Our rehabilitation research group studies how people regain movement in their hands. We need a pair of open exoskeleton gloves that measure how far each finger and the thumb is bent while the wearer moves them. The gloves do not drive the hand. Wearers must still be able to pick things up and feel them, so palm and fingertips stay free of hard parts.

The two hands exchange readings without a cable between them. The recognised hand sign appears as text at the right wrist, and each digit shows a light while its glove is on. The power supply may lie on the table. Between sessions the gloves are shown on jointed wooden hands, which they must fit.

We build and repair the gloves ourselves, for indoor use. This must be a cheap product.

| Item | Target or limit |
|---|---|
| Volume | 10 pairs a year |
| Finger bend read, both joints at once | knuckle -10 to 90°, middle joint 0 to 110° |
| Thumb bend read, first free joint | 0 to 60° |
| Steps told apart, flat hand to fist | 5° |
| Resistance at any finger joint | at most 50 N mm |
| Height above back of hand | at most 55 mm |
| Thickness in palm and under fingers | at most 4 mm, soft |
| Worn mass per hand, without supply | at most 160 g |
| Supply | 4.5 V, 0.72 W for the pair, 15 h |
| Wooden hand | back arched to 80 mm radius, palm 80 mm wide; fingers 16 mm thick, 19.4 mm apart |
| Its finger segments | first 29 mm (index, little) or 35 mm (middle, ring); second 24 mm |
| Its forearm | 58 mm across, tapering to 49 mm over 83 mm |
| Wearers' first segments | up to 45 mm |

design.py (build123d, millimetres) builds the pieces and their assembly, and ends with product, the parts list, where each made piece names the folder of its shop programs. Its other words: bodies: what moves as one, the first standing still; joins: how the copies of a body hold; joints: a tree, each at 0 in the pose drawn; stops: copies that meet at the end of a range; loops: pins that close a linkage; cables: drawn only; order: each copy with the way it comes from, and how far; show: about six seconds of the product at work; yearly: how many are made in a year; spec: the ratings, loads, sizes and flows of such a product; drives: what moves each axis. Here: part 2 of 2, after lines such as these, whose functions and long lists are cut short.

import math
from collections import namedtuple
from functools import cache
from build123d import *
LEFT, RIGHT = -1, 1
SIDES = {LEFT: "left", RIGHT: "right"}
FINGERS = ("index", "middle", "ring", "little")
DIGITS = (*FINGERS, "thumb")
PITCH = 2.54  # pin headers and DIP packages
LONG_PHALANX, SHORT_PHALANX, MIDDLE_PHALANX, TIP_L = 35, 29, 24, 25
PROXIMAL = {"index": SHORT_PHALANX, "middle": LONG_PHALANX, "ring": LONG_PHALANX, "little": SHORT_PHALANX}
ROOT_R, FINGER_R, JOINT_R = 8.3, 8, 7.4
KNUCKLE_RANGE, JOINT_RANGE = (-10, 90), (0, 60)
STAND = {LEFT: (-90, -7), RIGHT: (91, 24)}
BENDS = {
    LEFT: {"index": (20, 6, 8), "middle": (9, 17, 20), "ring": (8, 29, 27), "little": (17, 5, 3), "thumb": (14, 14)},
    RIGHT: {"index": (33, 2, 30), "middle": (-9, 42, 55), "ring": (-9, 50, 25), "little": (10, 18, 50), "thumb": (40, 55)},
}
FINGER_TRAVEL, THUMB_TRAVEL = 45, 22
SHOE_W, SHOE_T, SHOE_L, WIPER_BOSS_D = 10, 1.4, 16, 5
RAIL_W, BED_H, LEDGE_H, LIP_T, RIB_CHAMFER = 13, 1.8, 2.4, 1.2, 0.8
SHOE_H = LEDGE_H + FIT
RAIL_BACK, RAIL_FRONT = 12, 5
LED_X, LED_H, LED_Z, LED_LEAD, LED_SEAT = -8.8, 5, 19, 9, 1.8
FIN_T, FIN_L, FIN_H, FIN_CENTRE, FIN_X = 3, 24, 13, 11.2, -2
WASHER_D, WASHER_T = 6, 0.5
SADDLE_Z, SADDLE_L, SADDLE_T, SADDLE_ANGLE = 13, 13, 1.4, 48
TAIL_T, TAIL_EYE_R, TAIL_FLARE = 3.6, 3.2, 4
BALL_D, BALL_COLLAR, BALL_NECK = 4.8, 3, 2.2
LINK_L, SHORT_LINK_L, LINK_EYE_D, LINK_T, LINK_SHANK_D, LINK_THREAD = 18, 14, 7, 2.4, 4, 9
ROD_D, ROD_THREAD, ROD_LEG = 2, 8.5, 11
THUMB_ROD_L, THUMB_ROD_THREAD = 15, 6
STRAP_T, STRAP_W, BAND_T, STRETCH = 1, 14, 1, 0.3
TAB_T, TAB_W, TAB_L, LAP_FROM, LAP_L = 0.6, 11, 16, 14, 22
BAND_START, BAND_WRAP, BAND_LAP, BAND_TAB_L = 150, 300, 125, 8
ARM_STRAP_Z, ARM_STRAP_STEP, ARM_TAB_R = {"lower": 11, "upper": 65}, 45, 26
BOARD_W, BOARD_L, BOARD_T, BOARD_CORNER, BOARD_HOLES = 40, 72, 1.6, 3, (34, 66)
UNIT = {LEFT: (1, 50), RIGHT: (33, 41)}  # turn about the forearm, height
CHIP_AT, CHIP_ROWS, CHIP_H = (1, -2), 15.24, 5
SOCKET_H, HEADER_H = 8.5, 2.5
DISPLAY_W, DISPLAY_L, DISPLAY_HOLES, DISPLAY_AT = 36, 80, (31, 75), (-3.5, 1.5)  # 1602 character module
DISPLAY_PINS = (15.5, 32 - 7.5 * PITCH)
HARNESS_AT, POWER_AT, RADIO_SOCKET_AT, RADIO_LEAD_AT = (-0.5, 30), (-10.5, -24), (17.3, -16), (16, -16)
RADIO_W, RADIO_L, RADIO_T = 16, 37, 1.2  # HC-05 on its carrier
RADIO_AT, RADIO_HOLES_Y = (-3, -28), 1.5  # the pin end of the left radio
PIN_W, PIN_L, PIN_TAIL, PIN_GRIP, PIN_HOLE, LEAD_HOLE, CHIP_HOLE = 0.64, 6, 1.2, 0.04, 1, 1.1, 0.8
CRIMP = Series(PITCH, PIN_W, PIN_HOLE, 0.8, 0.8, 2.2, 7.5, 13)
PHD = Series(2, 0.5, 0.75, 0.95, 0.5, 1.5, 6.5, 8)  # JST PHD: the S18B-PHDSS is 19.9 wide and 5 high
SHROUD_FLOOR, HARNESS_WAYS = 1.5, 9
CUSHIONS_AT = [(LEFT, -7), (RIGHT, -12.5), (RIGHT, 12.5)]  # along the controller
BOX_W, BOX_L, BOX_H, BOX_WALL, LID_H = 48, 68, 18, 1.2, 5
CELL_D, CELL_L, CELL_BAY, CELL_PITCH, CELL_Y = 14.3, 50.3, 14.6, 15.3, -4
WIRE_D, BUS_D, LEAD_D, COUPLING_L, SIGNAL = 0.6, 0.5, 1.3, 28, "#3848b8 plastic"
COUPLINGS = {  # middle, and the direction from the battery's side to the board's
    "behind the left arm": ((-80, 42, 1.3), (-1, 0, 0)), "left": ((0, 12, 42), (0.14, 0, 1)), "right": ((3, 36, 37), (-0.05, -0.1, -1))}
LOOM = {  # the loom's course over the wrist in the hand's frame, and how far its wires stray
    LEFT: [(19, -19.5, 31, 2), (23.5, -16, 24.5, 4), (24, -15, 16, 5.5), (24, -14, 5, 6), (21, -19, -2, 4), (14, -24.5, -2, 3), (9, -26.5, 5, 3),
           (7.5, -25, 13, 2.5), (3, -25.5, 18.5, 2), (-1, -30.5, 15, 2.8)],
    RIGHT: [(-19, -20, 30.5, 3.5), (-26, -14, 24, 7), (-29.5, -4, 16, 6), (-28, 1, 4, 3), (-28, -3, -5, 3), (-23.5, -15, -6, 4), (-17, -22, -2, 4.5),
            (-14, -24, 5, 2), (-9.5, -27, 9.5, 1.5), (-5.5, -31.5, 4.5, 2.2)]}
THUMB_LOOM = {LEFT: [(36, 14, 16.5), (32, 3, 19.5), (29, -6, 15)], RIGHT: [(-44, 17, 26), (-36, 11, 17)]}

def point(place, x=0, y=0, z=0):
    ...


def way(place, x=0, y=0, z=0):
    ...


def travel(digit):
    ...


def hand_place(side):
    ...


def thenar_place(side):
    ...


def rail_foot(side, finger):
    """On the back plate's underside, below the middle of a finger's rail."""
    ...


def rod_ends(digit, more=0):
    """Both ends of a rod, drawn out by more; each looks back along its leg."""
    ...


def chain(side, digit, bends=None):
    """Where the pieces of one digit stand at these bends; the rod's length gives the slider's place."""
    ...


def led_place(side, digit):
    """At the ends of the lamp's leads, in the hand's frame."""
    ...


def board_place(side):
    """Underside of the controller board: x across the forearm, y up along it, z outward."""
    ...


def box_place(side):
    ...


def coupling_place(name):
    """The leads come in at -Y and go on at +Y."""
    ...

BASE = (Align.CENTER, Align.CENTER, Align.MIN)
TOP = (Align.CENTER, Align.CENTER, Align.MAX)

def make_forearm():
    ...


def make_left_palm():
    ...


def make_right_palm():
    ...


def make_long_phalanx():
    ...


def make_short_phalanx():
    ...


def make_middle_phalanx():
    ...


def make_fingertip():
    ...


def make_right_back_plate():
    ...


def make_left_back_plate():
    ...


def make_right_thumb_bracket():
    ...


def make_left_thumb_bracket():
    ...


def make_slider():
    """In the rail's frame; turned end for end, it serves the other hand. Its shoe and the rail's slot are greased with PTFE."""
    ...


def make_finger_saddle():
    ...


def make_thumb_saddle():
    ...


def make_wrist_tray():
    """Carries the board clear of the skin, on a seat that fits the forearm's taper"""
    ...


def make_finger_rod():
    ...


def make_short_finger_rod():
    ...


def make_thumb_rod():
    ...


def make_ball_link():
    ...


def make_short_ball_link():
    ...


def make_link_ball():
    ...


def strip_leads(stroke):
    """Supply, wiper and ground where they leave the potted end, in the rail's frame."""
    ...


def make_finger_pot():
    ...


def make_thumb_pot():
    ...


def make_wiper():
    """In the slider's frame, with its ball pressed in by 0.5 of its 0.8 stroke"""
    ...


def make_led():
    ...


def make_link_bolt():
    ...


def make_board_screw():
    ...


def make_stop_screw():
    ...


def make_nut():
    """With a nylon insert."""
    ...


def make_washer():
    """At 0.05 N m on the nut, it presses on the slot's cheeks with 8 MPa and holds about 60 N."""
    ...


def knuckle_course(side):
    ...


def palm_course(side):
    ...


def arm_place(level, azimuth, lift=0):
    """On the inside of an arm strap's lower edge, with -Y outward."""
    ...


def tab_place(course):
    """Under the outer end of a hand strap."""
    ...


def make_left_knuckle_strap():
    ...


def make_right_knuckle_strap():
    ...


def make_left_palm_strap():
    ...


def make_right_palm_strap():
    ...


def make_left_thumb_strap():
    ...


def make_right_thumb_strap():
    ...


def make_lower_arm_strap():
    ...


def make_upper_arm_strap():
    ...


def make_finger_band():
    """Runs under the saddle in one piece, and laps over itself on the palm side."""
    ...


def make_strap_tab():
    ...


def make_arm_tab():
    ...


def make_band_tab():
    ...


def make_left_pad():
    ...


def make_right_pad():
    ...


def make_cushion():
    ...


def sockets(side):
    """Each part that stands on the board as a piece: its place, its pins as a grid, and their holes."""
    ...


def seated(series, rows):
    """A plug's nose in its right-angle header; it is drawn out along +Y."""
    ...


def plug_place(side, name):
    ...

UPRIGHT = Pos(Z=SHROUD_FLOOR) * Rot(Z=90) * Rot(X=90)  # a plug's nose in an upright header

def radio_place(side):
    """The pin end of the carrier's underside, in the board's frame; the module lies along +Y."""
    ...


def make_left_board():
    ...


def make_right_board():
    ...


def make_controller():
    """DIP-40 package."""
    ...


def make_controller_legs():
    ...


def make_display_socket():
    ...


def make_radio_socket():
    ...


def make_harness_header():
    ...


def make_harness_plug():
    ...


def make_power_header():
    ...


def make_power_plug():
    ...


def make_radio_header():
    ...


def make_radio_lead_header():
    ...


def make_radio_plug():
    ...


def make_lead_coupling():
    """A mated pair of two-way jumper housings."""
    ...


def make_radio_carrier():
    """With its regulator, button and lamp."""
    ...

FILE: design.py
def make_radio_pins():
    with BuildPart() as part:
        with Locations((0, -HEADER_H / 2, RADIO_T / 2)):
            Box(6 * PITCH, HEADER_H, PITCH)
        with GridLocations(PITCH, 0, 6, 1), Locations((0, -HEADER_H, RADIO_T / 2)):
            Box(PIN_W, PIN_L, PIN_W, align=(Align.CENTER, Align.MAX, Align.CENTER))
    return part.part


def make_radio_module():
    with BuildPart() as part:
        with Locations((0, RADIO_L - 14, RADIO_T)):
            Box(13, 27, 0.8, align=BASE)
    return part.part


def make_radio_chip():
    with BuildPart() as part:
        Box(6.5, 7.5, 1, align=BASE)
    return part.part


def make_display_board():
    with BuildPart() as part:
        with BuildSketch():
            Rectangle(DISPLAY_W, DISPLAY_L)
            with GridLocations(*DISPLAY_HOLES, 2, 2):
                Circle(1.4, mode=Mode.SUBTRACT)
        extrude(amount=BOARD_T)
        with Locations(DISPLAY_PINS):
            Box(PITCH, 16 * PITCH, HEADER_H, align=TOP)
            with GridLocations(0, PITCH, 1, 16), Locations((0, 0, BOARD_T + 0.6)):
                Box(PIN_W, PIN_W, BOARD_T + 0.6 + HEADER_H + PIN_L, align=TOP)
    return part.part


def make_display_bezel():
    with BuildPart() as part:
        with BuildSketch():
            RectangleRounded(24.2, 71.2, 0.8)
        extrude(amount=7)
        Box(23.2, 70.2, 6.5, align=BASE, mode=Mode.SUBTRACT)
        with BuildSketch():
            RectangleRounded(14.5, 64.5, 1)
        extrude(amount=7, mode=Mode.SUBTRACT)
        with BuildSketch(Plane.XY.offset(7)), GridLocations(19.5, 0, 2, 1):
            SlotOverall(62, 1.2, rotation=90)
        extrude(amount=-0.25, mode=Mode.SUBTRACT)
        with GridLocations(24.8, 26, 2, 3):
            Box(0.8, 3, 0.5, align=BASE)
    return part.part


def make_display_backlight():
    """The end of the light guide, below the bezel."""
    with BuildPart() as part:
        with BuildSketch(), Locations((0, -35.6)):
            Trapezoid(14, 3.5, 50, rotation=180, align=(Align.CENTER, Align.MIN))
        extrude(amount=3)
    return part.part


def make_display_glass():
    with BuildPart() as part:
        Box(23.2, 70.2, 6.5, align=BASE)
    return part.part


LEAD_EXIT = (BOX_W / 2 - 3.5, -BOX_L / 2, BOX_H - 6)


def make_battery_case():
    """Open underneath, with three cell bays, their contacts and a slide switch at the far end."""
    inside = BOX_H - LID_H - BOX_WALL
    with BuildPart() as part:
        with BuildSketch(Plane.XY.offset(LID_H)):
            RectangleRounded(BOX_W, BOX_L, 1.5)
        extrude(amount=BOX_H - LID_H)
        fillet(part.edges().group_by(Axis.Z)[-1], 0.8)
        with Locations((0, 0, LID_H)):
            Box(BOX_W - 2 * BOX_WALL, BOX_L - 2 * BOX_WALL, inside, align=BASE, mode=Mode.SUBTRACT)
        with Locations((0, CELL_Y, LID_H)):
            with GridLocations(CELL_PITCH, 0, 2, 1):
                Box(CELL_PITCH - CELL_BAY, CELL_L + 2, inside, align=BASE)
            with GridLocations(0, CELL_L + 1, 1, 2):
                Box(BOX_W - 2 * BOX_WALL, 1, inside, align=BASE)
        with Locations((12, BOX_L / 2 - 6, LID_H + 4)):
            Box(12, 10, inside - 4, align=BASE)
        with Locations((12, BOX_L / 2, BOX_H - 5.5)):
            Box(8, 2, 4, mode=Mode.SUBTRACT)
            with Locations((1.8, -0.5, 0)):
                Box(3.6, 2.6, 3.4)
        with Locations(LEAD_EXIT):
            Box(1.8, 4, 3.6, mode=Mode.SUBTRACT)
        with Locations((-12, -BOX_L / 2, LID_H), (12, -BOX_L / 2, LID_H)):
            Box(5, 1.2, 2, mode=Mode.SUBTRACT)
    return part.part


def make_battery_lid():
    with BuildPart() as part:
        with BuildSketch():
            RectangleRounded(BOX_W, BOX_L, 1.5)
        extrude(amount=LID_H)
        fillet(part.edges().group_by(Axis.Z)[0], 0.8)
        with Locations((0, 0, BOX_H - BOX_WALL - CELL_BAY)):
            Box(BOX_W - 2 * BOX_WALL, BOX_L - 2 * BOX_WALL, LID_H, align=BASE, mode=Mode.SUBTRACT)
    return part.part


def make_cell():
    with BuildPart() as part:
        Cylinder(CELL_D / 2, CELL_L - 1.2, align=BASE)
        chamfer(part.edges().filter_by(GeomType.CIRCLE), 0.4)
        Cylinder(2.55, CELL_L, align=BASE)
    return part.part


ALL = [(side, digit) for side in SIDES for digit in DIGITS]
CHAINS = {key: chain(*key) for key in ALL}
OF_FINGERS = [CHAINS[side, finger] for side in SIDES for finger in FINGERS]
OF_THUMBS = [CHAINS[side, "thumb"] for side in SIDES]
BALLS = [ball for c in CHAINS.values() for ball in c["balls"]]
DISPLAY_PLACE = board_place(RIGHT) * Pos(*DISPLAY_AT, BOARD_T + SOCKET_H + HEADER_H)
RADIO_HEADER_PLACE = board_place(LEFT) * radio_place(LEFT) * Pos(Y=RADIO_HOLES_Y) * Rot(X=180)
RADIO_PLUG_PLACES = [RADIO_HEADER_PLACE * seated(CRIMP, 1), board_place(LEFT) * sockets(LEFT)["radio"][0] * UPRIGHT]
STRAP_TABS = [hand_place(side) * tab_place(course(side)) for side in SIDES for course in (knuckle_course, palm_course)]
ARM_TABS = [Pos(*STAND[side]) * Rot(Z=UNIT[side][0]) * arm_place(level, 180, STRAP_T + 0.1) * Pos(Z=STRAP_W / 2) * Rot(Z=180) for side in SIDES for level in ARM_STRAP_Z]

if __name__ == "__main__":
    forearm, middle_phalanx, fingertip = make_forearm(), make_middle_phalanx(), make_fingertip()
    long_phalanx, short_phalanx = make_long_phalanx(), make_short_phalanx()
    finger_saddle, thumb_saddle, finger_band, slider = make_finger_saddle(), make_thumb_saddle(), make_finger_band(), make_slider()
    finger_rod, short_finger_rod, thumb_rod = make_finger_rod(), make_short_finger_rod(), make_thumb_rod()
    link, short_link = make_ball_link(), make_short_ball_link()
    link_ball, link_bolt, nut, washer, led = make_link_ball(), make_link_bolt(), make_nut(), make_washer(), make_led()
    finger_pot, thumb_pot, wiper, stop_screw = make_finger_pot(), make_thumb_pot(), make_wiper(), make_stop_screw()
    strap_tab, arm_tab, band_tab, radio_plug = make_strap_tab(), make_arm_tab(), make_band_tab(), make_radio_plug()
    lower_strap, upper_strap, tray, board_screw = make_lower_arm_strap(), make_upper_arm_strap(), make_wrist_tray(), make_board_screw()
    controller, legs, cushion, display_socket = make_controller(), make_controller_legs(), make_cushion(), make_display_socket()
    harness_header, harness_plug, power_header, power_plug = make_harness_header(), make_harness_plug(), make_power_header(), make_power_plug()
    radio_carrier, radio_module, radio_chip = make_radio_carrier(), make_radio_module(), make_radio_chip()
    battery_case, battery_lid, cell, coupling = make_battery_case(), make_battery_lid(), make_cell(), make_lead_coupling()
    assembly = Compound(children=[
        *[Pos(*STAND[side]) * forearm for side in SIDES],  # Forearm
        hand_place(LEFT) * make_left_palm(),  # Left palm-1
        hand_place(RIGHT) * make_right_palm(),  # Right palm-1
        *[CHAINS[side, finger]["bones"][0] * long_phalanx for side in SIDES for finger in ("middle", "ring")],  # Long phalanx
        *[CHAINS[side, finger]["bones"][0] * short_phalanx for side in SIDES for finger in ("index", "little")],  # Short phalanx
        *[c["bones"][-2] * middle_phalanx for c in CHAINS.values()],  # Middle phalanx
        *[c["bones"][-1] * fingertip for c in CHAINS.values()],  # Fingertip
        hand_place(LEFT) * make_left_back_plate(),  # Left back plate-1
        hand_place(RIGHT) * make_right_back_plate(),  # Right back plate-1
        hand_place(LEFT) * thenar_place(LEFT) * make_left_thumb_bracket(),  # Left thumb bracket-1
        hand_place(RIGHT) * thenar_place(RIGHT) * make_right_thumb_bracket(),  # Right thumb bracket-1
        hand_place(LEFT) * make_left_pad(),  # Left pad-1
        hand_place(RIGHT) * make_right_pad(),  # Right pad-1
        hand_place(LEFT) * make_left_knuckle_strap(),  # Left knuckle strap-1
        hand_place(RIGHT) * make_right_knuckle_strap(),  # Right knuckle strap-1
        hand_place(LEFT) * make_left_palm_strap(),  # Left palm strap-1
        hand_place(RIGHT) * make_right_palm_strap(),  # Right palm strap-1
        hand_place(LEFT) * make_left_thumb_strap(),  # Left thumb strap-1
        hand_place(RIGHT) * make_right_thumb_strap(),  # Right thumb strap-1
        *[place * strap_tab for place in STRAP_TABS],  # Strap tab
        *[c["rail"] * finger_pot for c in OF_FINGERS],  # Finger potentiometer
        *[c["rail"] * thumb_pot for c in OF_THUMBS],  # Thumb potentiometer
        *[c["slider"] * wiper for c in CHAINS.values()],  # Wiper
        *[c["stop"] * stop_screw for c in CHAINS.values()],  # Stop screw
        *[hand_place(side) * led_place(side, digit) * led for side, digit in ALL],  # LED
        *[c["slider"] * slider for c in CHAINS.values()],  # Slider
        *[c["bones"][-2] * finger_saddle for c in OF_FINGERS],  # Finger saddle
        *[c["bones"][-2] * thumb_saddle for c in OF_THUMBS],  # Thumb saddle
        *[c["bones"][-2] * finger_band for c in CHAINS.values()],  # Finger band
        *[c["bones"][-2] * Pos(0, FINGER_R - STRETCH + BAND_T, SADDLE_Z) * band_tab for c in CHAINS.values()],  # Band tab
        *[CHAINS[side, finger]["rod"] * finger_rod for side in SIDES for finger in ("middle", "ring")],  # Finger rod
        *[CHAINS[side, finger]["rod"] * short_finger_rod for side in SIDES for finger in ("index", "little")],  # Short finger rod
        *[c["rod"] * thumb_rod for c in OF_THUMBS],  # Thumb rod
        *[place * link for c in OF_FINGERS for place in c["links"]],  # Finger link
        *[place * short_link for c in OF_THUMBS for place in c["links"]],  # Thumb link
        *[place * link_ball for c in OF_FINGERS for place in c["balls"]],  # Finger link ball
        *[place * link_ball for c in OF_THUMBS for place in c["balls"]],  # Thumb link ball
        *[place * Pos(Z=BALL_NECK) * link_bolt for place in BALLS],  # Link bolt
        *[c["balls"][0] * Pos(Z=-BALL_COLLAR - depth) * washer for c in CHAINS.values() for depth in (WASHER_T, FIN_T + 2 * WASHER_T)],  # Link washer
        *[place * Pos(Z=-BALL_COLLAR - grip) * Rot(X=180) * nut for c in CHAINS.values() for place, grip in zip(c["balls"], (FIN_T + 2 * WASHER_T, TAIL_T))],  # Link nut
        *[Pos(*STAND[side]) * Rot(Z=UNIT[side][0]) * lower_strap for side in SIDES],  # Lower arm strap
        *[Pos(*STAND[side]) * Rot(Z=UNIT[side][0]) * upper_strap for side in SIDES],  # Upper arm strap
        *[place * arm_tab for place in ARM_TABS],  # Arm tab
        *[board_place(side) * tray for side in SIDES],  # Wrist tray
        board_place(LEFT) * make_left_board(),  # Left board-1
        board_place(RIGHT) * make_right_board(),  # Right board-1
        *[board_place(side) * Pos(Z=BOARD_T) * hole * board_screw for side in SIDES for hole in GridLocations(*BOARD_HOLES, 2, 2)],  # Board screw
        *[board_place(side) * sockets(side)["chip"][0] * controller for side in SIDES],  # Controller
        *[board_place(side) * sockets(side)["chip"][0] * Rot(Z=turn) * legs for side in SIDES for turn in (0, 180)],  # Controller legs
        *[board_place(side) * sockets(side)["chip"][0] * Pos(0, y, CHIP_H) * cushion for side, y in CUSHIONS_AT],  # Cushion
        *[board_place(side) * sockets(side)["display"][0] * display_socket for side in SIDES],  # Display socket
        board_place(RIGHT) * sockets(RIGHT)["radio"][0] * make_radio_socket(),  # Radio socket-1
        *[board_place(side) * sockets(side)["harness"][0] * harness_header for side in SIDES],  # Harness header
        *[board_place(side) * plug_place(side, "harness") * harness_plug for side in SIDES],  # Harness plug
        *[board_place(side) * sockets(side)["power"][0] * power_header for side in SIDES],  # Power header
        *[board_place(side) * plug_place(side, "power") * power_plug for side in SIDES],  # Power plug
        *[board_place(side) * radio_place(side) * radio_carrier for side in SIDES],  # Radio carrier
        *[board_place(side) * radio_place(side) * radio_module for side in SIDES],  # Radio module
        *[board_place(side) * radio_place(side) * Pos(0, y, RADIO_T + 0.8) * radio_chip for side in SIDES for y in (14.5, 23)],  # Radio chip
        board_place(RIGHT) * radio_place(RIGHT) * make_radio_pins(),  # Radio pins-1
        RADIO_HEADER_PLACE * make_radio_header(),  # Radio header-1
        board_place(LEFT) * sockets(LEFT)["radio"][0] * make_radio_lead_header(),  # Radio lead header-1
        *[place * radio_plug for place in RADIO_PLUG_PLACES],  # Radio plug
        DISPLAY_PLACE * make_display_board(),  # Display board-1
        DISPLAY_PLACE * Pos(Z=BOARD_T) * make_display_bezel(),  # Display bezel-1
        DISPLAY_PLACE * Pos(Z=BOARD_T) * make_display_glass(),  # Display glass-1
        DISPLAY_PLACE * Pos(Z=BOARD_T) * make_display_backlight(),  # Display backlight-1
        *[box_place(side) * battery_case for side in SIDES],  # Battery case
        *[box_place(side) * battery_lid for side in SIDES],  # Battery lid
        *[box_place(side) * Pos(k * CELL_PITCH, CELL_Y, BOX_H - BOX_WALL - CELL_D / 2) * Rot(X=90 + 180 * k) * Pos(Z=-CELL_L / 2) * cell for side in SIDES for k in (-1, 0, 1)],  # Cell
        *[coupling_place(name) * coupling for name in COUPLINGS],  # Lead coupling
    ])


# The product

def xyz(vector):
    return [round(value, 3) for value in vector]


def numbered(piece, index, each=1):
    return [f"{piece}-{index * each + k + 1}" for k in range(each)]


def digit_copies(side, digit):
    """The names of one digit's copies."""
    n, hand, thumb = ALL.index((side, digit)), list(SIDES).index(side), digit == "thumb"
    kind, m = ("Thumb", hand) if thumb else ("Finger", 4 * hand + FINGERS.index(digit))
    short, of_its_length = PROXIMAL.get(digit) == SHORT_PHALANX, hand if thumb else 2 * hand + (digit in ("ring", "little"))
    root = [] if thumb else numbered("Short phalanx" if short else "Long phalanx", of_its_length)
    rod = "Short finger rod" if short else f"{kind} rod"
    return {"bones": root + numbered("Middle phalanx", n) + numbered("Fingertip", n), "band": f"Finger band-{n + 1}", "saddle": f"{kind} saddle-{m + 1}",
            "pot": f"{kind} potentiometer-{m + 1}", "wiper": f"Wiper-{n + 1}", "stop": f"Stop screw-{n + 1}", "tab": f"Band tab-{n + 1}", "led": f"LED-{n + 1}",
            "slider": f"Slider-{n + 1}", "rod": f"{rod}-{of_its_length + 1}", "links": numbered(f"{kind} link", m, 2), "balls": numbered(f"{kind} link ball", m, 2),
            "bolts": numbered("Link bolt", n, 2), "nuts": numbered("Link nut", n, 2), "washers": numbered("Link washer", n, 2),
            "mount": f"{SIDES[side].title()} {'thumb bracket' if thumb else 'back plate'}-1"}


def joint_names(side, digit):
    return [f"{SIDES[side]} {digit} {name}" for name in (("base", "tip") if digit == "thumb" else ("knuckle", "middle", "tip"))]


def straight(side, digit):
    """The joint values at which a digit is stretched out."""
    return {name: -bend for name, bend in zip(joint_names(side, digit), BENDS[side][digit])}


DISPLAY_PARTS = [f"Display {part}-1" for part in ("board", "bezel", "glass", "backlight")]
bodies, joints, stops, loops, joins, order = {"table": []}, [], [], [], [], []
for side, digit in ALL:
    c, copy, name, hinges = CHAINS[side, digit], digit_copies(side, digit), f"{SIDES[side]} {digit}", joint_names(side, digit)
    phalanges = [f"{name} phalanx {k + 1}" for k in range(len(hinges))]
    bodies.update({body: [bone] for body, bone in zip(phalanges, copy["bones"])})
    bodies[phalanges[-2]] += [copy["band"], copy["tab"], copy["saddle"], copy["balls"][1], copy["bolts"][1], copy["nuts"][1]]
    bodies[f"{name} slider"] = [copy["slider"], copy["wiper"], copy["balls"][0], copy["bolts"][0], copy["nuts"][0], *copy["washers"]]
    bodies[f"{name} rod"] = [copy["rod"], *copy["links"]]
    for k, (hinge, bend) in enumerate(zip(hinges, BENDS[side][digit])):
        limits = [limit - bend for limit in (KNUCKLE_RANGE if hinge.endswith("knuckle") else JOINT_RANGE)]
        pair = [copy["bones"][k], [f"{SIDES[side].title()} palm-1", *copy["bones"]][k]]
        # The slider's travel takes both of a finger's joints through their ranges at once. A bent thumb lies in the way of the two fingers next to it.
        first = straight(side, "index") if digit == "thumb" else straight(side, "thumb") if digit in FINGERS[:2] else {}
        joints.append({"name": hinge, "type": "hinge", "on": ["table", *phalanges][k], "moves": phalanges[k], "at": xyz(c["bones"][k].position),
                       "axis": xyz(way(c["bones"][k], x=-1)), "range": limits, "holds_by": pair, **({"after": first} if first else {})})
        stops += [{"joint": hinge, "at": limit, "between": pair} for limit in limits]
    ends = [round(sign * travel(digit) / 2 - c["slid"], 2) for sign in (-1, 1)]
    joints.append({"name": f"{name} slide", "type": "slide", "on": "table", "moves": f"{name} slider", "at": xyz(c["slider"].position),
                   "axis": xyz(way(c["rail"], z=1)), "range": ends, "holds_by": [copy["wiper"], copy["pot"]]})
    stops += [{"joint": f"{name} slide", "at": end, "between": [copy["slider"], copy[stop]]} for end, stop in zip(ends, ("stop", "mount"))]
    joints.append({"name": f"{name} link", "type": "ball", "on": f"{name} slider", "moves": f"{name} rod", "at": xyz(c["balls"][0].position),
                   "axis": xyz(way(c["balls"][0], z=1)), "range": {"tilt": [-20, 20], "lean": [-20, 20], "turn": [-75, 75]}})
    loops.append({"between": [f"{name} rod", phalanges[-2]], "type": "ball", "at": xyz(c["balls"][1].position), "axis": xyz(way(c["balls"][1], z=1))})
    joins += [[copy["band"], copy["bones"][-2], "tie"], [copy["saddle"], copy["band"], "glue"], [copy["tab"], copy["band"], "sew"], [copy["led"], copy["mount"], "glue"]]
    # With its stop screw out, a slider leaves the rail at the wrist end; the strip then peels off, and its leads unlatch from the harness plug.
    joins += [[copy["wiper"], copy["slider"], "glue"], [copy["pot"], copy["mount"], "glue"]]
    # A drop of threadlock fixes a bent rod in its saddle link; the slider link and the arc slot stay free for fitting the next wearer.
    joins += [[copy["rod"], copy["links"][1], "glue"]] * (digit != "thumb")

for hand, side in enumerate(SIDES):
    own = lambda piece: f"{SIDES[side].title()} {piece}-1"
    one = lambda piece: f"{piece}-{hand + 1}"
    copies, frame, unit = [digit_copies(side, digit) for digit in DIGITS], hand_place(side), board_place(side)
    arm_straps, legs_of = [one("Lower arm strap"), one("Upper arm strap")], numbered("Controller legs", hand, 2)
    radio = [one("Radio carrier"), one("Radio module"), *numbered("Radio chip", hand, 2)]
    soldered = [one("Display socket"), one("Harness header"), one("Power header"), "Radio lead header-1" if side == LEFT else "Radio socket-1"]
    cushions = [f"Cushion-{k + 1}" for k, (where, _) in enumerate(CUSHIONS_AT) if where == side]
    loops_of, tabs = [own("knuckle strap"), own("palm strap"), *arm_straps], numbered("Strap tab", hand, 2) + numbered("Arm tab", hand, 2)
    # The loops run on under plate and tray, so that their tension passes no glue; the thumb strap's ends are stitched through holes,
    # and so is the palm strap, on both sides of the thumb's rail.
    joins += [[own(piece), own("back plate"), "glue"] for piece in ("pad", "knuckle strap", "palm strap")]
    joins += [[own(piece), own(mount), "sew"] for piece, mount in (("thumb strap", "back plate"), ("thumb strap", "thumb bracket"), ("palm strap", "thumb bracket"))]
    joins += [[own(piece), own("palm"), "tie"] for piece in ("knuckle strap", "palm strap")] + [[tab, loop, "sew"] for tab, loop in zip(tabs, loops_of)]
    joins += [[band, other, how] for band in arm_straps for other, how in ((one("Forearm"), "tie"), (one("Wrist tray"), "glue"))]
    joins += [[piece, own("board"), "solder"] for piece in soldered + legs_of]
    joins += [[one(f"{kind} plug"), one(f"{kind} header"), "press"] for kind in ("Harness", "Power")]
    # The cushion is double-sided foam tape, which peels off to change the radio or the display
    joins += [[pad, other, "glue"] for pad in cushions for other in (one("Controller"), one("Radio carrier") if side == LEFT else "Display board-1")]

    outward = xyz(way(unit, z=1))
    order += [{"put": [one("Forearm"), own("palm"), *[bone for copy in copies for bone in copy["bones"]]], "from": [0, 0, 1], "travel": 20}]
    order += [{"put": [band], "in_place": "wound"} for band in [*loops_of, own("thumb strap"), *tabs, *[copy[part] for copy in copies for part in ("band", "tab")]]]
    for mount, digits in (("back plate", FINGERS), ("thumb bracket", ("thumb",))):
        steps = [{"put": [own(mount)]}]
        for digit in digits:
            c, copy, name = CHAINS[side, digit], digit_copies(side, digit), f"{SIDES[side]} {digit}"
            above, behind, (fin, eye) = xyz(way(c["rail"], y=-1)), xyz(way(c["rail"], z=-1)), c["balls"]
            # A slider gets its link on the bench, where driver and spanner have room; on the rail, the link swings upright for the rod to be screwed in.
            bolted = [([copy["washers"][0]], 1), ([copy["links"][0], copy["balls"][0]], 1), ([copy["bolts"][0]], 1), ([copy["washers"][1]], -1), ([copy["nuts"][0]], -1)]
            slider_steps = [{"put": [copy["slider"]]}, {"put": [copy["wiper"]], "from": xyz(way(c["rail"], y=1)), "travel": 8},
                            *[{"put": parts, "from": xyz(way(fin, z=out)), "travel": 15} for parts, out in bolted]]
            rod_steps = [{"put": [copy["rod"]]}, {"put": [copy["links"][1], copy["balls"][1]], "from": xyz(way(c["links"][1], z=-1)), "travel": 12},
                         {"put": [copy["bolts"][1]], "from": xyz(way(eye, z=1)), "travel": 15}, {"put": [copy["saddle"]], "from": xyz(way(eye, z=-1)), "travel": 20},
                         {"put": [copy["nuts"][1]], "from": xyz(way(eye, z=-1)), "travel": 8}]
            order += [{"group": f"{name} slider", "steps": slider_steps}, {"group": f"{name} chain", "steps": rod_steps}]
            steps += [{"put": [copy["pot"]], "path": [xyz(way(c["rail"], y=BED_H - SHOE_H)), xyz(way(c["rail"], z=-70))]}, {"put": [copy["led"]], "from": xyz(way(frame * led_place(side, digit), z=1)), "travel": 15},
                      {"put": [f"@{name} slider"], "from": behind, "travel": 60}, {"put": [copy["stop"]], "from": above, "travel": 15},
                      {"put": [f"@{name} chain"], "from": xyz(way(c["links"][0], z=1)), "travel": 40}]
        steps += [{"put": [own("pad")], "from": xyz(way(frame, y=1)), "travel": 20}] * (mount == "back plate")
        onto = way(frame, y=-1) if mount == "back plate" else way(CHAINS[side, "thumb"]["rail"], y=-1)
        order += [{"group": f"{SIDES[side]} {mount}", "steps": steps}, {"put": [f"@{SIDES[side]} {mount}"], "from": xyz(onto), "travel": 60}]
    steps = [{"put": [own("board")]}, {"put": [one("Controller"), *legs_of], "from": outward, "travel": 10}, *[{"put": [piece], "from": outward, "travel": 15} for piece in soldered],
             {"put": [one("Wrist tray")], "from": xyz(way(unit, z=-1)), "travel": 15}, {"put": numbered("Board screw", hand, 4), "from": outward, "travel": 15},
             {"put": cushions, "from": outward, "travel": 10}]
    if side == LEFT:
        order += [{"group": "left radio", "steps": [{"put": radio}, {"put": ["Radio header-1"], "from": xyz(way(unit, z=-1)), "travel": 10}]}]
        steps += [{"put": ["@left radio"], "from": outward, "travel": 15}]
        steps += [{"put": [f"Radio plug-{k + 1}"], "from": xyz(way(place, y=1)), "travel": 20} for k, place in enumerate(RADIO_PLUG_PLACES)]
    else:
        steps += [{"put": [*radio, "Radio pins-1"], "from": outward, "travel": 15}, {"put": DISPLAY_PARTS, "from": outward, "travel": 50}]
    order += [{"group": f"{SIDES[side]} wrist unit", "steps": steps}, {"put": [f"@{SIDES[side]} wrist unit"], "from": outward, "travel": 30}]
    order += [{"put": [one(f"{kind.title()} plug")], "path": [xyz(way(unit * plug_place(side, kind), y=CRIMP.plug)), xyz(way(unit, z=50))]} for kind in ("harness", "power")]
    steps = [{"put": [one("Battery case")]}, {"put": numbered("Cell", hand, 3), "from": [0, 0, -1], "travel": 20}, {"put": [one("Battery lid")], "from": [0, 0, -1], "travel": 10}]
    order += [{"group": f"{SIDES[side]} battery box", "steps": steps}, {"put": [f"@{SIDES[side]} battery box"], "from": [0, 0, 1], "travel": 20}]

joins += [["Radio header-1", "Radio carrier-1", "solder"], ["Radio plug-1", "Radio header-1", "press"], ["Radio plug-2", "Radio lead header-1", "press"]]
joins += [["Radio pins-1", "Radio socket-1", "press"], ["Display board-1", "Display socket-2", "press"]]

order += [{"put": numbered("Lead coupling", 0, len(COUPLINGS)), "from": [0, 0, 1], "travel": 10}]


def cable(d, finish, start, between, end):
    """From one terminal to another, each a point and the way out of it, smoothly through the points between."""
    points = [start[0], *map(Vector, between), end[0]]
    ways = [start[1], *[(b - a).normalized() + (c - b).normalized() for a, b, c in zip(points, points[1:], points[2:])], -end[1]]
    return {"d": d, "finish": finish, "through": [["table", xyz(p), xyz(w.normalized())] for p, w in zip(points, ways)]}


def terminal(place, at_point, out):
    return point(place, *at_point), way(place, *out)


def contact(place, x, z=0, length=CRIMP.plug):
    """A crimp contact at the back of a housing."""
    return terminal(place, (x, length - 2, z), (0, 1, 0))


def loom(side, strand, skip=0):
    """One wire's points along the loom, from a row on, and its contact in the harness plug."""
    hand, rows, points = hand_place(side), LOOM[side], []
    pin = min(strand, 2 * HARNESS_WAYS - 1)  # both lamp returns share the last contact
    for k, (*middle, stray) in list(enumerate(rows))[skip:]:
        along = (Vector(rows[min(k + 1, len(rows) - 1)][:3]) - Vector(rows[max(k - 1, 0)][:3])).normalized()
        across = along.cross(Vector(middle[0], middle[1], 0)).normalized()
        angle, r = math.radians(137.5 * strand + (strand % 5 - 2) * 16 * min(k, 6)), stray * math.sqrt((strand * 7 % 19 + 0.5) / 19)
        points.append(point(hand, *(Vector(middle) + across * r * math.cos(angle) + across.cross(along) * min(r, 1.8) * math.sin(angle))))
    plug_at = board_place(side) * plug_place(side, "harness")
    x, z = -(pin // 2 - HARNESS_WAYS // 2) * PHD.pitch, (0.5 - pin % 2) * PHD.pitch
    return points + [point(plug_at, 0.85 * x, PHD.plug + 6, z)], contact(plug_at, x, z, PHD.plug)


def hand_wires(side):
    """Three leads from the potted end of each strip, and the lamps' feeds and returns."""
    hand, wires = hand_place(side), []
    rails = {digit: CHAINS[side, digit]["rail"] for digit in DIGITS}
    leds = {digit: hand * led_place(side, digit) for digit in DIGITS}
    thumb_way = lambda k: [point(hand, x + side * 0.3 * k, y - 0.4 * k, z - 0.6 * k) for x, y, z in THUMB_LOOM[side]]
    for n, digit in enumerate(DIGITS):
        rail, back = rails[digit], -travel(digit) / 2 - RAIL_BACK
        for k, (x, y, z) in enumerate(strip_leads(travel(digit))):
            lead_out = [point(rail, x, y, back - 0.8)]
            if digit == "thumb":
                lead_out += thumb_way(k)
            elif digit != "index":
                along_the_edge = [(rail, x - side * 3.5), *[(rails[other], 0) for other in FINGERS[1:n][::-1]]]
                lead_out += [point(place, across, 2.5 + 0.65 * k, back - 1.6 - 0.7 * n) for place, across in along_the_edge]
            course, end = loom(side, 3 * n + k, 3 if digit == "thumb" else digit == "index")
            wires.append(cable(WIRE_D, SIGNAL, terminal(rail, (x, y, z), (0, 0, -1)), lead_out + course, end))
    # A bare anode bus and an insulated cathode bus join the finger lamps; they cross each rail's mouth below its bed, clear of the slider's shoe.
    for k, (finish, pole) in enumerate((("tin", -1), (SIGNAL, 1))):
        lead = lambda digit, x: terminal(leds[digit], (pole * side * PITCH / 2, 0, LED_SEAT + LED_LEAD - 1.2 + 0.7 * k), (side * x / 3, 1, 0))
        across = lambda digit: [point(rails[digit], side * x * SHOE_W / 2, BUS_D - BED_H, FINGER_TRAVEL / 2 + RAIL_FRONT + 1.5 + 0.8 * k) for x in (-1, 0, 1)]
        wires += [cable(BUS_D, finish, lead(a, 1), across(a), lead(b, -1)) for a, b in zip(FINGERS, FINGERS[1:])]
        course, end = loom(side, 15 + 2 * k, 1)
        beside = [point(hand * rail_foot(side, "index"), -side * (RAIL_W / 2 + x), y - 0.7 * k, z) for x, y, z in ((2.5, -7.5, 19), (1.4, -3, 6), (1.4, -3, -30))]
        wires.append(cable(WIRE_D, SIGNAL, terminal(leds["index"], (pole * side * PITCH / 2, 0, LED_SEAT + 3), (0, -1, -0.5)), beside + course, end))
        course, end = loom(side, 16 + 2 * k, 3)
        down_the_wing = [point(leds["thumb"], -pole * side * PITCH / 2, -0.2, z) for z in (-20, -41)]
        wires.append(cable(WIRE_D, SIGNAL, terminal(leds["thumb"], (-pole * side * PITCH / 2, -0.1, 0.3), (0, 0, -1)), down_the_wing + thumb_way(3 + k)[-1:] + course, end))
    return wires


def radio_wires():
    """Supply, ground and both serial lines of the left radio, with a keyed plug at each end."""
    unit, wires = board_place(LEFT), []
    for k in (-1.5, -0.5, 0.5, 1.5):
        x, y = -RADIO_LEAD_AT[0], RADIO_LEAD_AT[1] + k * PITCH
        loop = [(RADIO_AT[0] - 5 + 2 * k, -48, 10.5 + 0.7 * k), (-16 - 0.7 * k, -44, 11.5), (-18 - 0.7 * k, -34, 16), (x - 0.5 - 0.4 * k, y - 4, 20.5 + 0.4 * k)]
        wires.append(cable(WIRE_D, SIGNAL, contact(RADIO_PLUG_PLACES[0], k * PITCH), [point(unit, *p) for p in loop], contact(RADIO_PLUG_PLACES[1], k * PITCH)))
    return wires


def battery_leads():
    """Plus and minus from each box, lengthened by jumper leads."""

    def pair(place, length=CRIMP.plug):
        return [contact(place, k * PITCH / 2, length=length) for k in (1, -1)]

    box = {side: [terminal(box_place(side) * Pos(*LEAD_EXIT), (0, 2, z), (0, -1, 0)) for z in (0.8, -0.8)] for side in SIDES}
    unit = {side: pair(board_place(side) * plug_place(side, "power")) for side in SIDES}
    into = {name: pair(coupling_place(name) * Rot(Z=180), COUPLING_L / 2)[::-1] for name in COUPLINGS}
    out_of = {name: pair(coupling_place(name), COUPLING_L / 2) for name in COUPLINGS}
    behind = "behind the left arm"
    return [cable(LEAD_D, f"{colour} plastic", start, between, end) for colour, start, between, end in (
        ("red", box[LEFT][0], [(-26, 70, 9), (-27, 56, 3), (-42, 46, 1)], into[behind][0]),
        ("black", box[LEFT][1], [(-23, 69, 8), (-22, 53, 2), (-38, 41, 1)], into[behind][1]),
        ("#f08848", out_of[behind][0], [(-104, 34.5, 1), (-95, 26.5, 1), (-72, 22, 1), (-57.5, 4, 1), (-46, -12, 1), (-22, -7, 1), (-10, 2, 1.5), (-2, 11, 9), (-2, 12, 19)], into["left"][0]),
        ("#e8d060", out_of[behind][1], [(-102, 34.5, 2.4), (-93, 25, 1.4), (-71, 19, 1), (-58.5, -3, 1), (-60.5, -20, 1), (-52, -29, 1), (-30, -26, 1), (-8, -4, 1), (-2, 4, 2), (-1, 11, 9), (-5, 12, 19)], into["left"][1]),
        ("#e8e080", out_of["left"][0], [(6, 13, 66), (13, 9, 71), (14, 0, 64), (-2, -10, 46), (-22, -24, 32), (-42, -39, 26)], unit[LEFT][0]),
        ("#78b888", out_of["left"][1], [(5, 13, 64), (12, 10, 69), (15, 1, 62.5), (-1, -10, 44.5), (-21, -24, 30.5), (-42, -39, 24.5)], unit[LEFT][1]),
        ("red", box[RIGHT][0], [(54, 86, 8), (68, 78, 3), (77, 70, 11), (64, 64, 29), (42, 57, 50), (26, 50, 62), (11, 42, 62)], into["right"][0]),
        ("black", box[RIGHT][1], [(50, 84, 8), (45, 72, 4), (26, 58, 18), (15, 48, 38), (14, 50, 52), (8.5, 43.5, 59.5)], into["right"][1]),
        ("#5868c8", out_of["right"][0], [(5, 25, 11), (14, 4, 3.5), (35, -15, 3), (57, -28, 12), (73, -29, 18)], unit[RIGHT][0]),
        ("#68a8a0", out_of["right"][1], [(4, 24, 10), (13, 3, 2.4), (35, -16, 2), (57, -28.5, 10.5), (73, -29, 16)], unit[RIGHT][1]))]


# Each hand has these rails; there is no motor, brake or stop button.
#   4.5 V, 0.5 A: three AA cells, the box's switch, two leads to the power plug, then a reverse-polarity MOSFET and a resettable
#   fuse on the board. It feeds radio, lamps, backlight and regulator: about 70 mA on the left, 90 mA on the right.
#   3.3 V, 0.25 A: the regulator, for controller, potentiometers, motion sensor (I2C) and display.
# Potentiometers: index, middle, ring, little and thumb on ADC0 to ADC4, by three wires each (supply, wiper, ground) to harness contacts 1 to 15.
# Lamps: 14 mA for the five, through 100 ohms to harness contacts 16 (fingers) and 17 (thumb); they return by contact 18.
# Radio: the serial port, by a four-wire lead on the left and a socket on the right. Display: a 4-bit bus through its socket.
cables = [*hand_wires(LEFT), *hand_wires(RIGHT), *radio_wires(), *battery_leads()]


def sign(**bent):
    """Joint values for a hand sign on both hands: knuckle, middle and tip bends of the named digits, the others straight."""
    return {name: wanted - bend for side, digit in ALL for name, bend, wanted in zip(joint_names(side, digit), BENDS[side][digit], bent.get(digit, (0, 0, 0)))}


def made(name, material, finish, **more):
    return {name: {"folder": name.lower().replace(" ", "_"), "material": material, "finish": finish, **more}}


def bought(unit, finish, material, grams, *names, **more):
    return {name: {"bought": unit, "finish": finish, "material": material, **({"grams": grams} if grams else {}), **more} for name in names}


def link_thread(length):
    return [{"male": False, "d": ROD_D, "pitch": 0.4, "from": [0, 0, length], "to": [0, 0, length - LINK_THREAD]}]


def rod_threads(digit, length):
    return [{"male": True, "d": ROD_D, "pitch": 0.4, "from": xyz(end.position), "to": xyz(point(end, z=length))} for end in rod_ends(digit)]


BLUE, BLACK, WEBBING, SILVER = "#74b4ee plastic", "#232326 plastic", "#3a393e plastic", "#8c8c92 plastic"
HAND, RADIO, DISPLAY = "jointed wooden artist's hand with friction pins, 270 high", "Bluetooth serial module HC-05, 3.6 to 6 V 40 mA", "character display LCD1602 blue, 3.3 V 20 mA"
CHIP, BOX = "microcontroller ATmega32A-PU, DIP-40", "battery box 3 x AA, 4.5 V, with lid, contacts and slide switch"
FINGER_POT, THUMB_POT = (f"membrane potentiometer 10k linear, {length} mm active, sealed, self-adhesive, 1,000,000 cycles, with three leads" for length in (50, 25))
FINGER_LINK, THUMB_LINK = (f"ball link M2 x {length}, self-locking nylon thread, 4.8 brass ball" for length in (LINK_L, SHORT_LINK_L))
CURLED = (KNUCKLE_RANGE[1], JOINT_RANGE[1], 35)

pieces = {}
for word in ("Left", "Right"):
    pieces |= made(f"{word} back plate", "PLA", BLACK) | made(f"{word} thumb bracket", "PLA", BLUE) | made(f"{word} pad", "foam", "black foam")
    pieces |= made(f"{word} board", "FR4", "green")
    for kind in ("knuckle", "palm", "thumb"):
        pieces |= made(f"{word} {kind} strap", "fabric", WEBBING)

product = {
    "name": "Finger-sensing hand exoskeleton pair",
    "yearly": 10,
    "pieces": {
        **pieces,
        **made("Slider", "PLA", BLUE), **made("Finger saddle", "PLA", BLUE), **made("Thumb saddle", "PLA", BLUE), **made("Wrist tray", "PLA", BLACK),
        **made("Finger rod", "stainless steel 304", "stainless steel", threads=rod_threads("middle", ROD_THREAD)),
        **made("Short finger rod", "stainless steel 304", "stainless steel", threads=rod_threads("index", ROD_THREAD)),
        **made("Thumb rod", "stainless steel 304", "stainless steel", threads=rod_threads("thumb", THUMB_ROD_THREAD)),
        **made("Finger band", "fabric", WEBBING), **made("Lower arm strap", "fabric", WEBBING), **made("Upper arm strap", "fabric", WEBBING),
        **made("Cushion", "foam", "black foam"),
        **bought(HAND, "maple", "maple", None, "Forearm", "Left palm", "Right palm", "Long phalanx", "Short phalanx", "Middle phalanx", "Fingertip"),
        **bought(FINGER_POT, SILVER, "PET", 0.3, "Finger potentiometer"), **bought(THUMB_POT, SILVER, "PET", 0.2, "Thumb potentiometer"),
        **bought("smooth spring plunger 3 x 4 with collar and acetal ball, 0.8 stroke, 1 to 2 N", "stainless steel", "stainless steel 303", 0.15, "Wiper"),
        **bought(f"sew-on hook tape {TAB_W} x {TAB_L}", WEBBING, "fabric", None, "Strap tab", "Arm tab"), **bought(f"sew-on hook tape {TAB_W} x {BAND_TAB_L}", WEBBING, "fabric", None, "Band tab"),
        **bought(FINGER_LINK, BLACK, "PA6", 0.25, "Finger link", threads=link_thread(LINK_L)),
        **bought(THUMB_LINK, BLACK, "PA6", 0.2, "Thumb link", threads=link_thread(SHORT_LINK_L)),
        **bought(FINGER_LINK, "brass", "brass C360", 0.45, "Finger link ball"), **bought(THUMB_LINK, "brass", "brass C360", 0.45, "Thumb link ball"),
        **bought("LED 3 mm violet, 3.1 V 20 mA, long leads", "#dcc8fa plastic", "acrylic", 0.1, "LED"),
        "Link bolt": {"bought": "ISO7045 M2x12"}, "Link nut": {"bought": "ISO10511 M2"},
        **bought("wide washer M2, 2.2 x 6 x 0.5", "stainless steel", "stainless steel 304", 0.1, "Link washer"),
        "Stop screw": {"bought": "TAPPING 2.2x8", "finish": "blackened steel"}, "Board screw": {"bought": "TAPPING 2.2x6.5", "finish": "blackened steel"},
        **bought(CHIP, BLACK, "bakelite", 5, "Controller"), **bought(CHIP, "tin", "copper", 0.5, "Controller legs"),
        **bought("socket connector 1 x 16 with gold contacts, 2.54 pitch", BLACK, "PBT-GF30", 1.4, "Display socket"), **bought("socket connector 1 x 6 with gold contacts, 2.54 pitch", BLACK, "PBT-GF30", 0.5, "Radio socket"),
        **bought("keyed right-angle connector JST PHD S18B-PHDSS, 2 x 9, 2.0 pitch, 3 A", BLACK, "PBT-GF30", 1, "Harness header"),
        **bought("keyed plug JST PHDR-18VS with crimp contacts, 2 x 9, 2.0 pitch, 3 A", BLACK, "PA6", 1, "Harness plug"),
        **bought("keyed right-angle connector 1 x 2 with gold contacts, 2.54 pitch, 3 A", BLACK, "PBT-GF30", 0.3, "Power header"),
        **bought("keyed plug 1 x 2 with crimp contacts, 2.54 pitch, 3 A", BLACK, "PA6", 0.3, "Power plug"),
        **bought("jumper plug and socket 1 x 2 with crimp contacts, 2.54 pitch, 3 A", BLACK, "PA6", 0.5, "Lead coupling"),
        **bought("keyed right-angle connector 1 x 4 with gold contacts, 2.54 pitch, 3 A", BLACK, "PBT-GF30", 0.5, "Radio header"),
        **bought("keyed upright connector 1 x 4 with gold contacts, 2.54 pitch, 3 A", BLACK, "PBT-GF30", 0.5, "Radio lead header"),
        **bought("keyed plug 1 x 4 with crimp contacts, 2.54 pitch, 3 A", BLACK, "PA6", 0.5, "Radio plug"),
        **bought(RADIO, BLACK, "PBT-GF30", 0.4, "Radio pins"), **bought(DISPLAY, "white plastic", "acrylic", 0.1, "Display backlight"),
        **bought(RADIO, "#3f6c9c plastic", "FR4", 2, "Radio carrier"), **bought(RADIO, "#8aa88a plastic", "FR4", 0.7, "Radio module"), **bought(RADIO, BLACK, "bakelite", 0.1, "Radio chip"),
        **bought(DISPLAY, "#4c9c62 plastic", "FR4", 10, "Display board"), **bought(DISPLAY, "black paint", "steel DC01", 6, "Display bezel"), **bought(DISPLAY, "#3434e0 plastic", "glass", 16, "Display glass"),
        **bought(BOX, "#2e2c31 plastic", "ABS", 14, "Battery case"), **bought(BOX, "#2e2c31 plastic", "ABS", 7, "Battery lid"),
        "Cell": {"bought": "CELL AA", "grams": 23},
    },
    "drives": [],  # the wearer moves every axis
    "bodies": bodies,
    "joins": joins,
    "joints": joints,
    "stops": stops,
    "loops": loops,
    "cables": cables,
    "order": order,
    "show": [
        {"move": sign(), "seconds": 1.2},
        {"light": True, "seconds": 0.4},
        {"move": sign(index=CURLED, middle=CURLED, ring=CURLED, little=CURLED), "seconds": 1.2},
        {"move": sign(ring=CURLED, little=CURLED), "seconds": 0.9},
        {"move": sign(ring=CURLED, little=CURLED, thumb=(45, 25)), "seconds": 0.9},
        {"move": sign(), "seconds": 1.2},
    ],
    "spec": {"grams": 1100, "volts": 4.5, "watts": 0.72, "run_hours": 15},
}
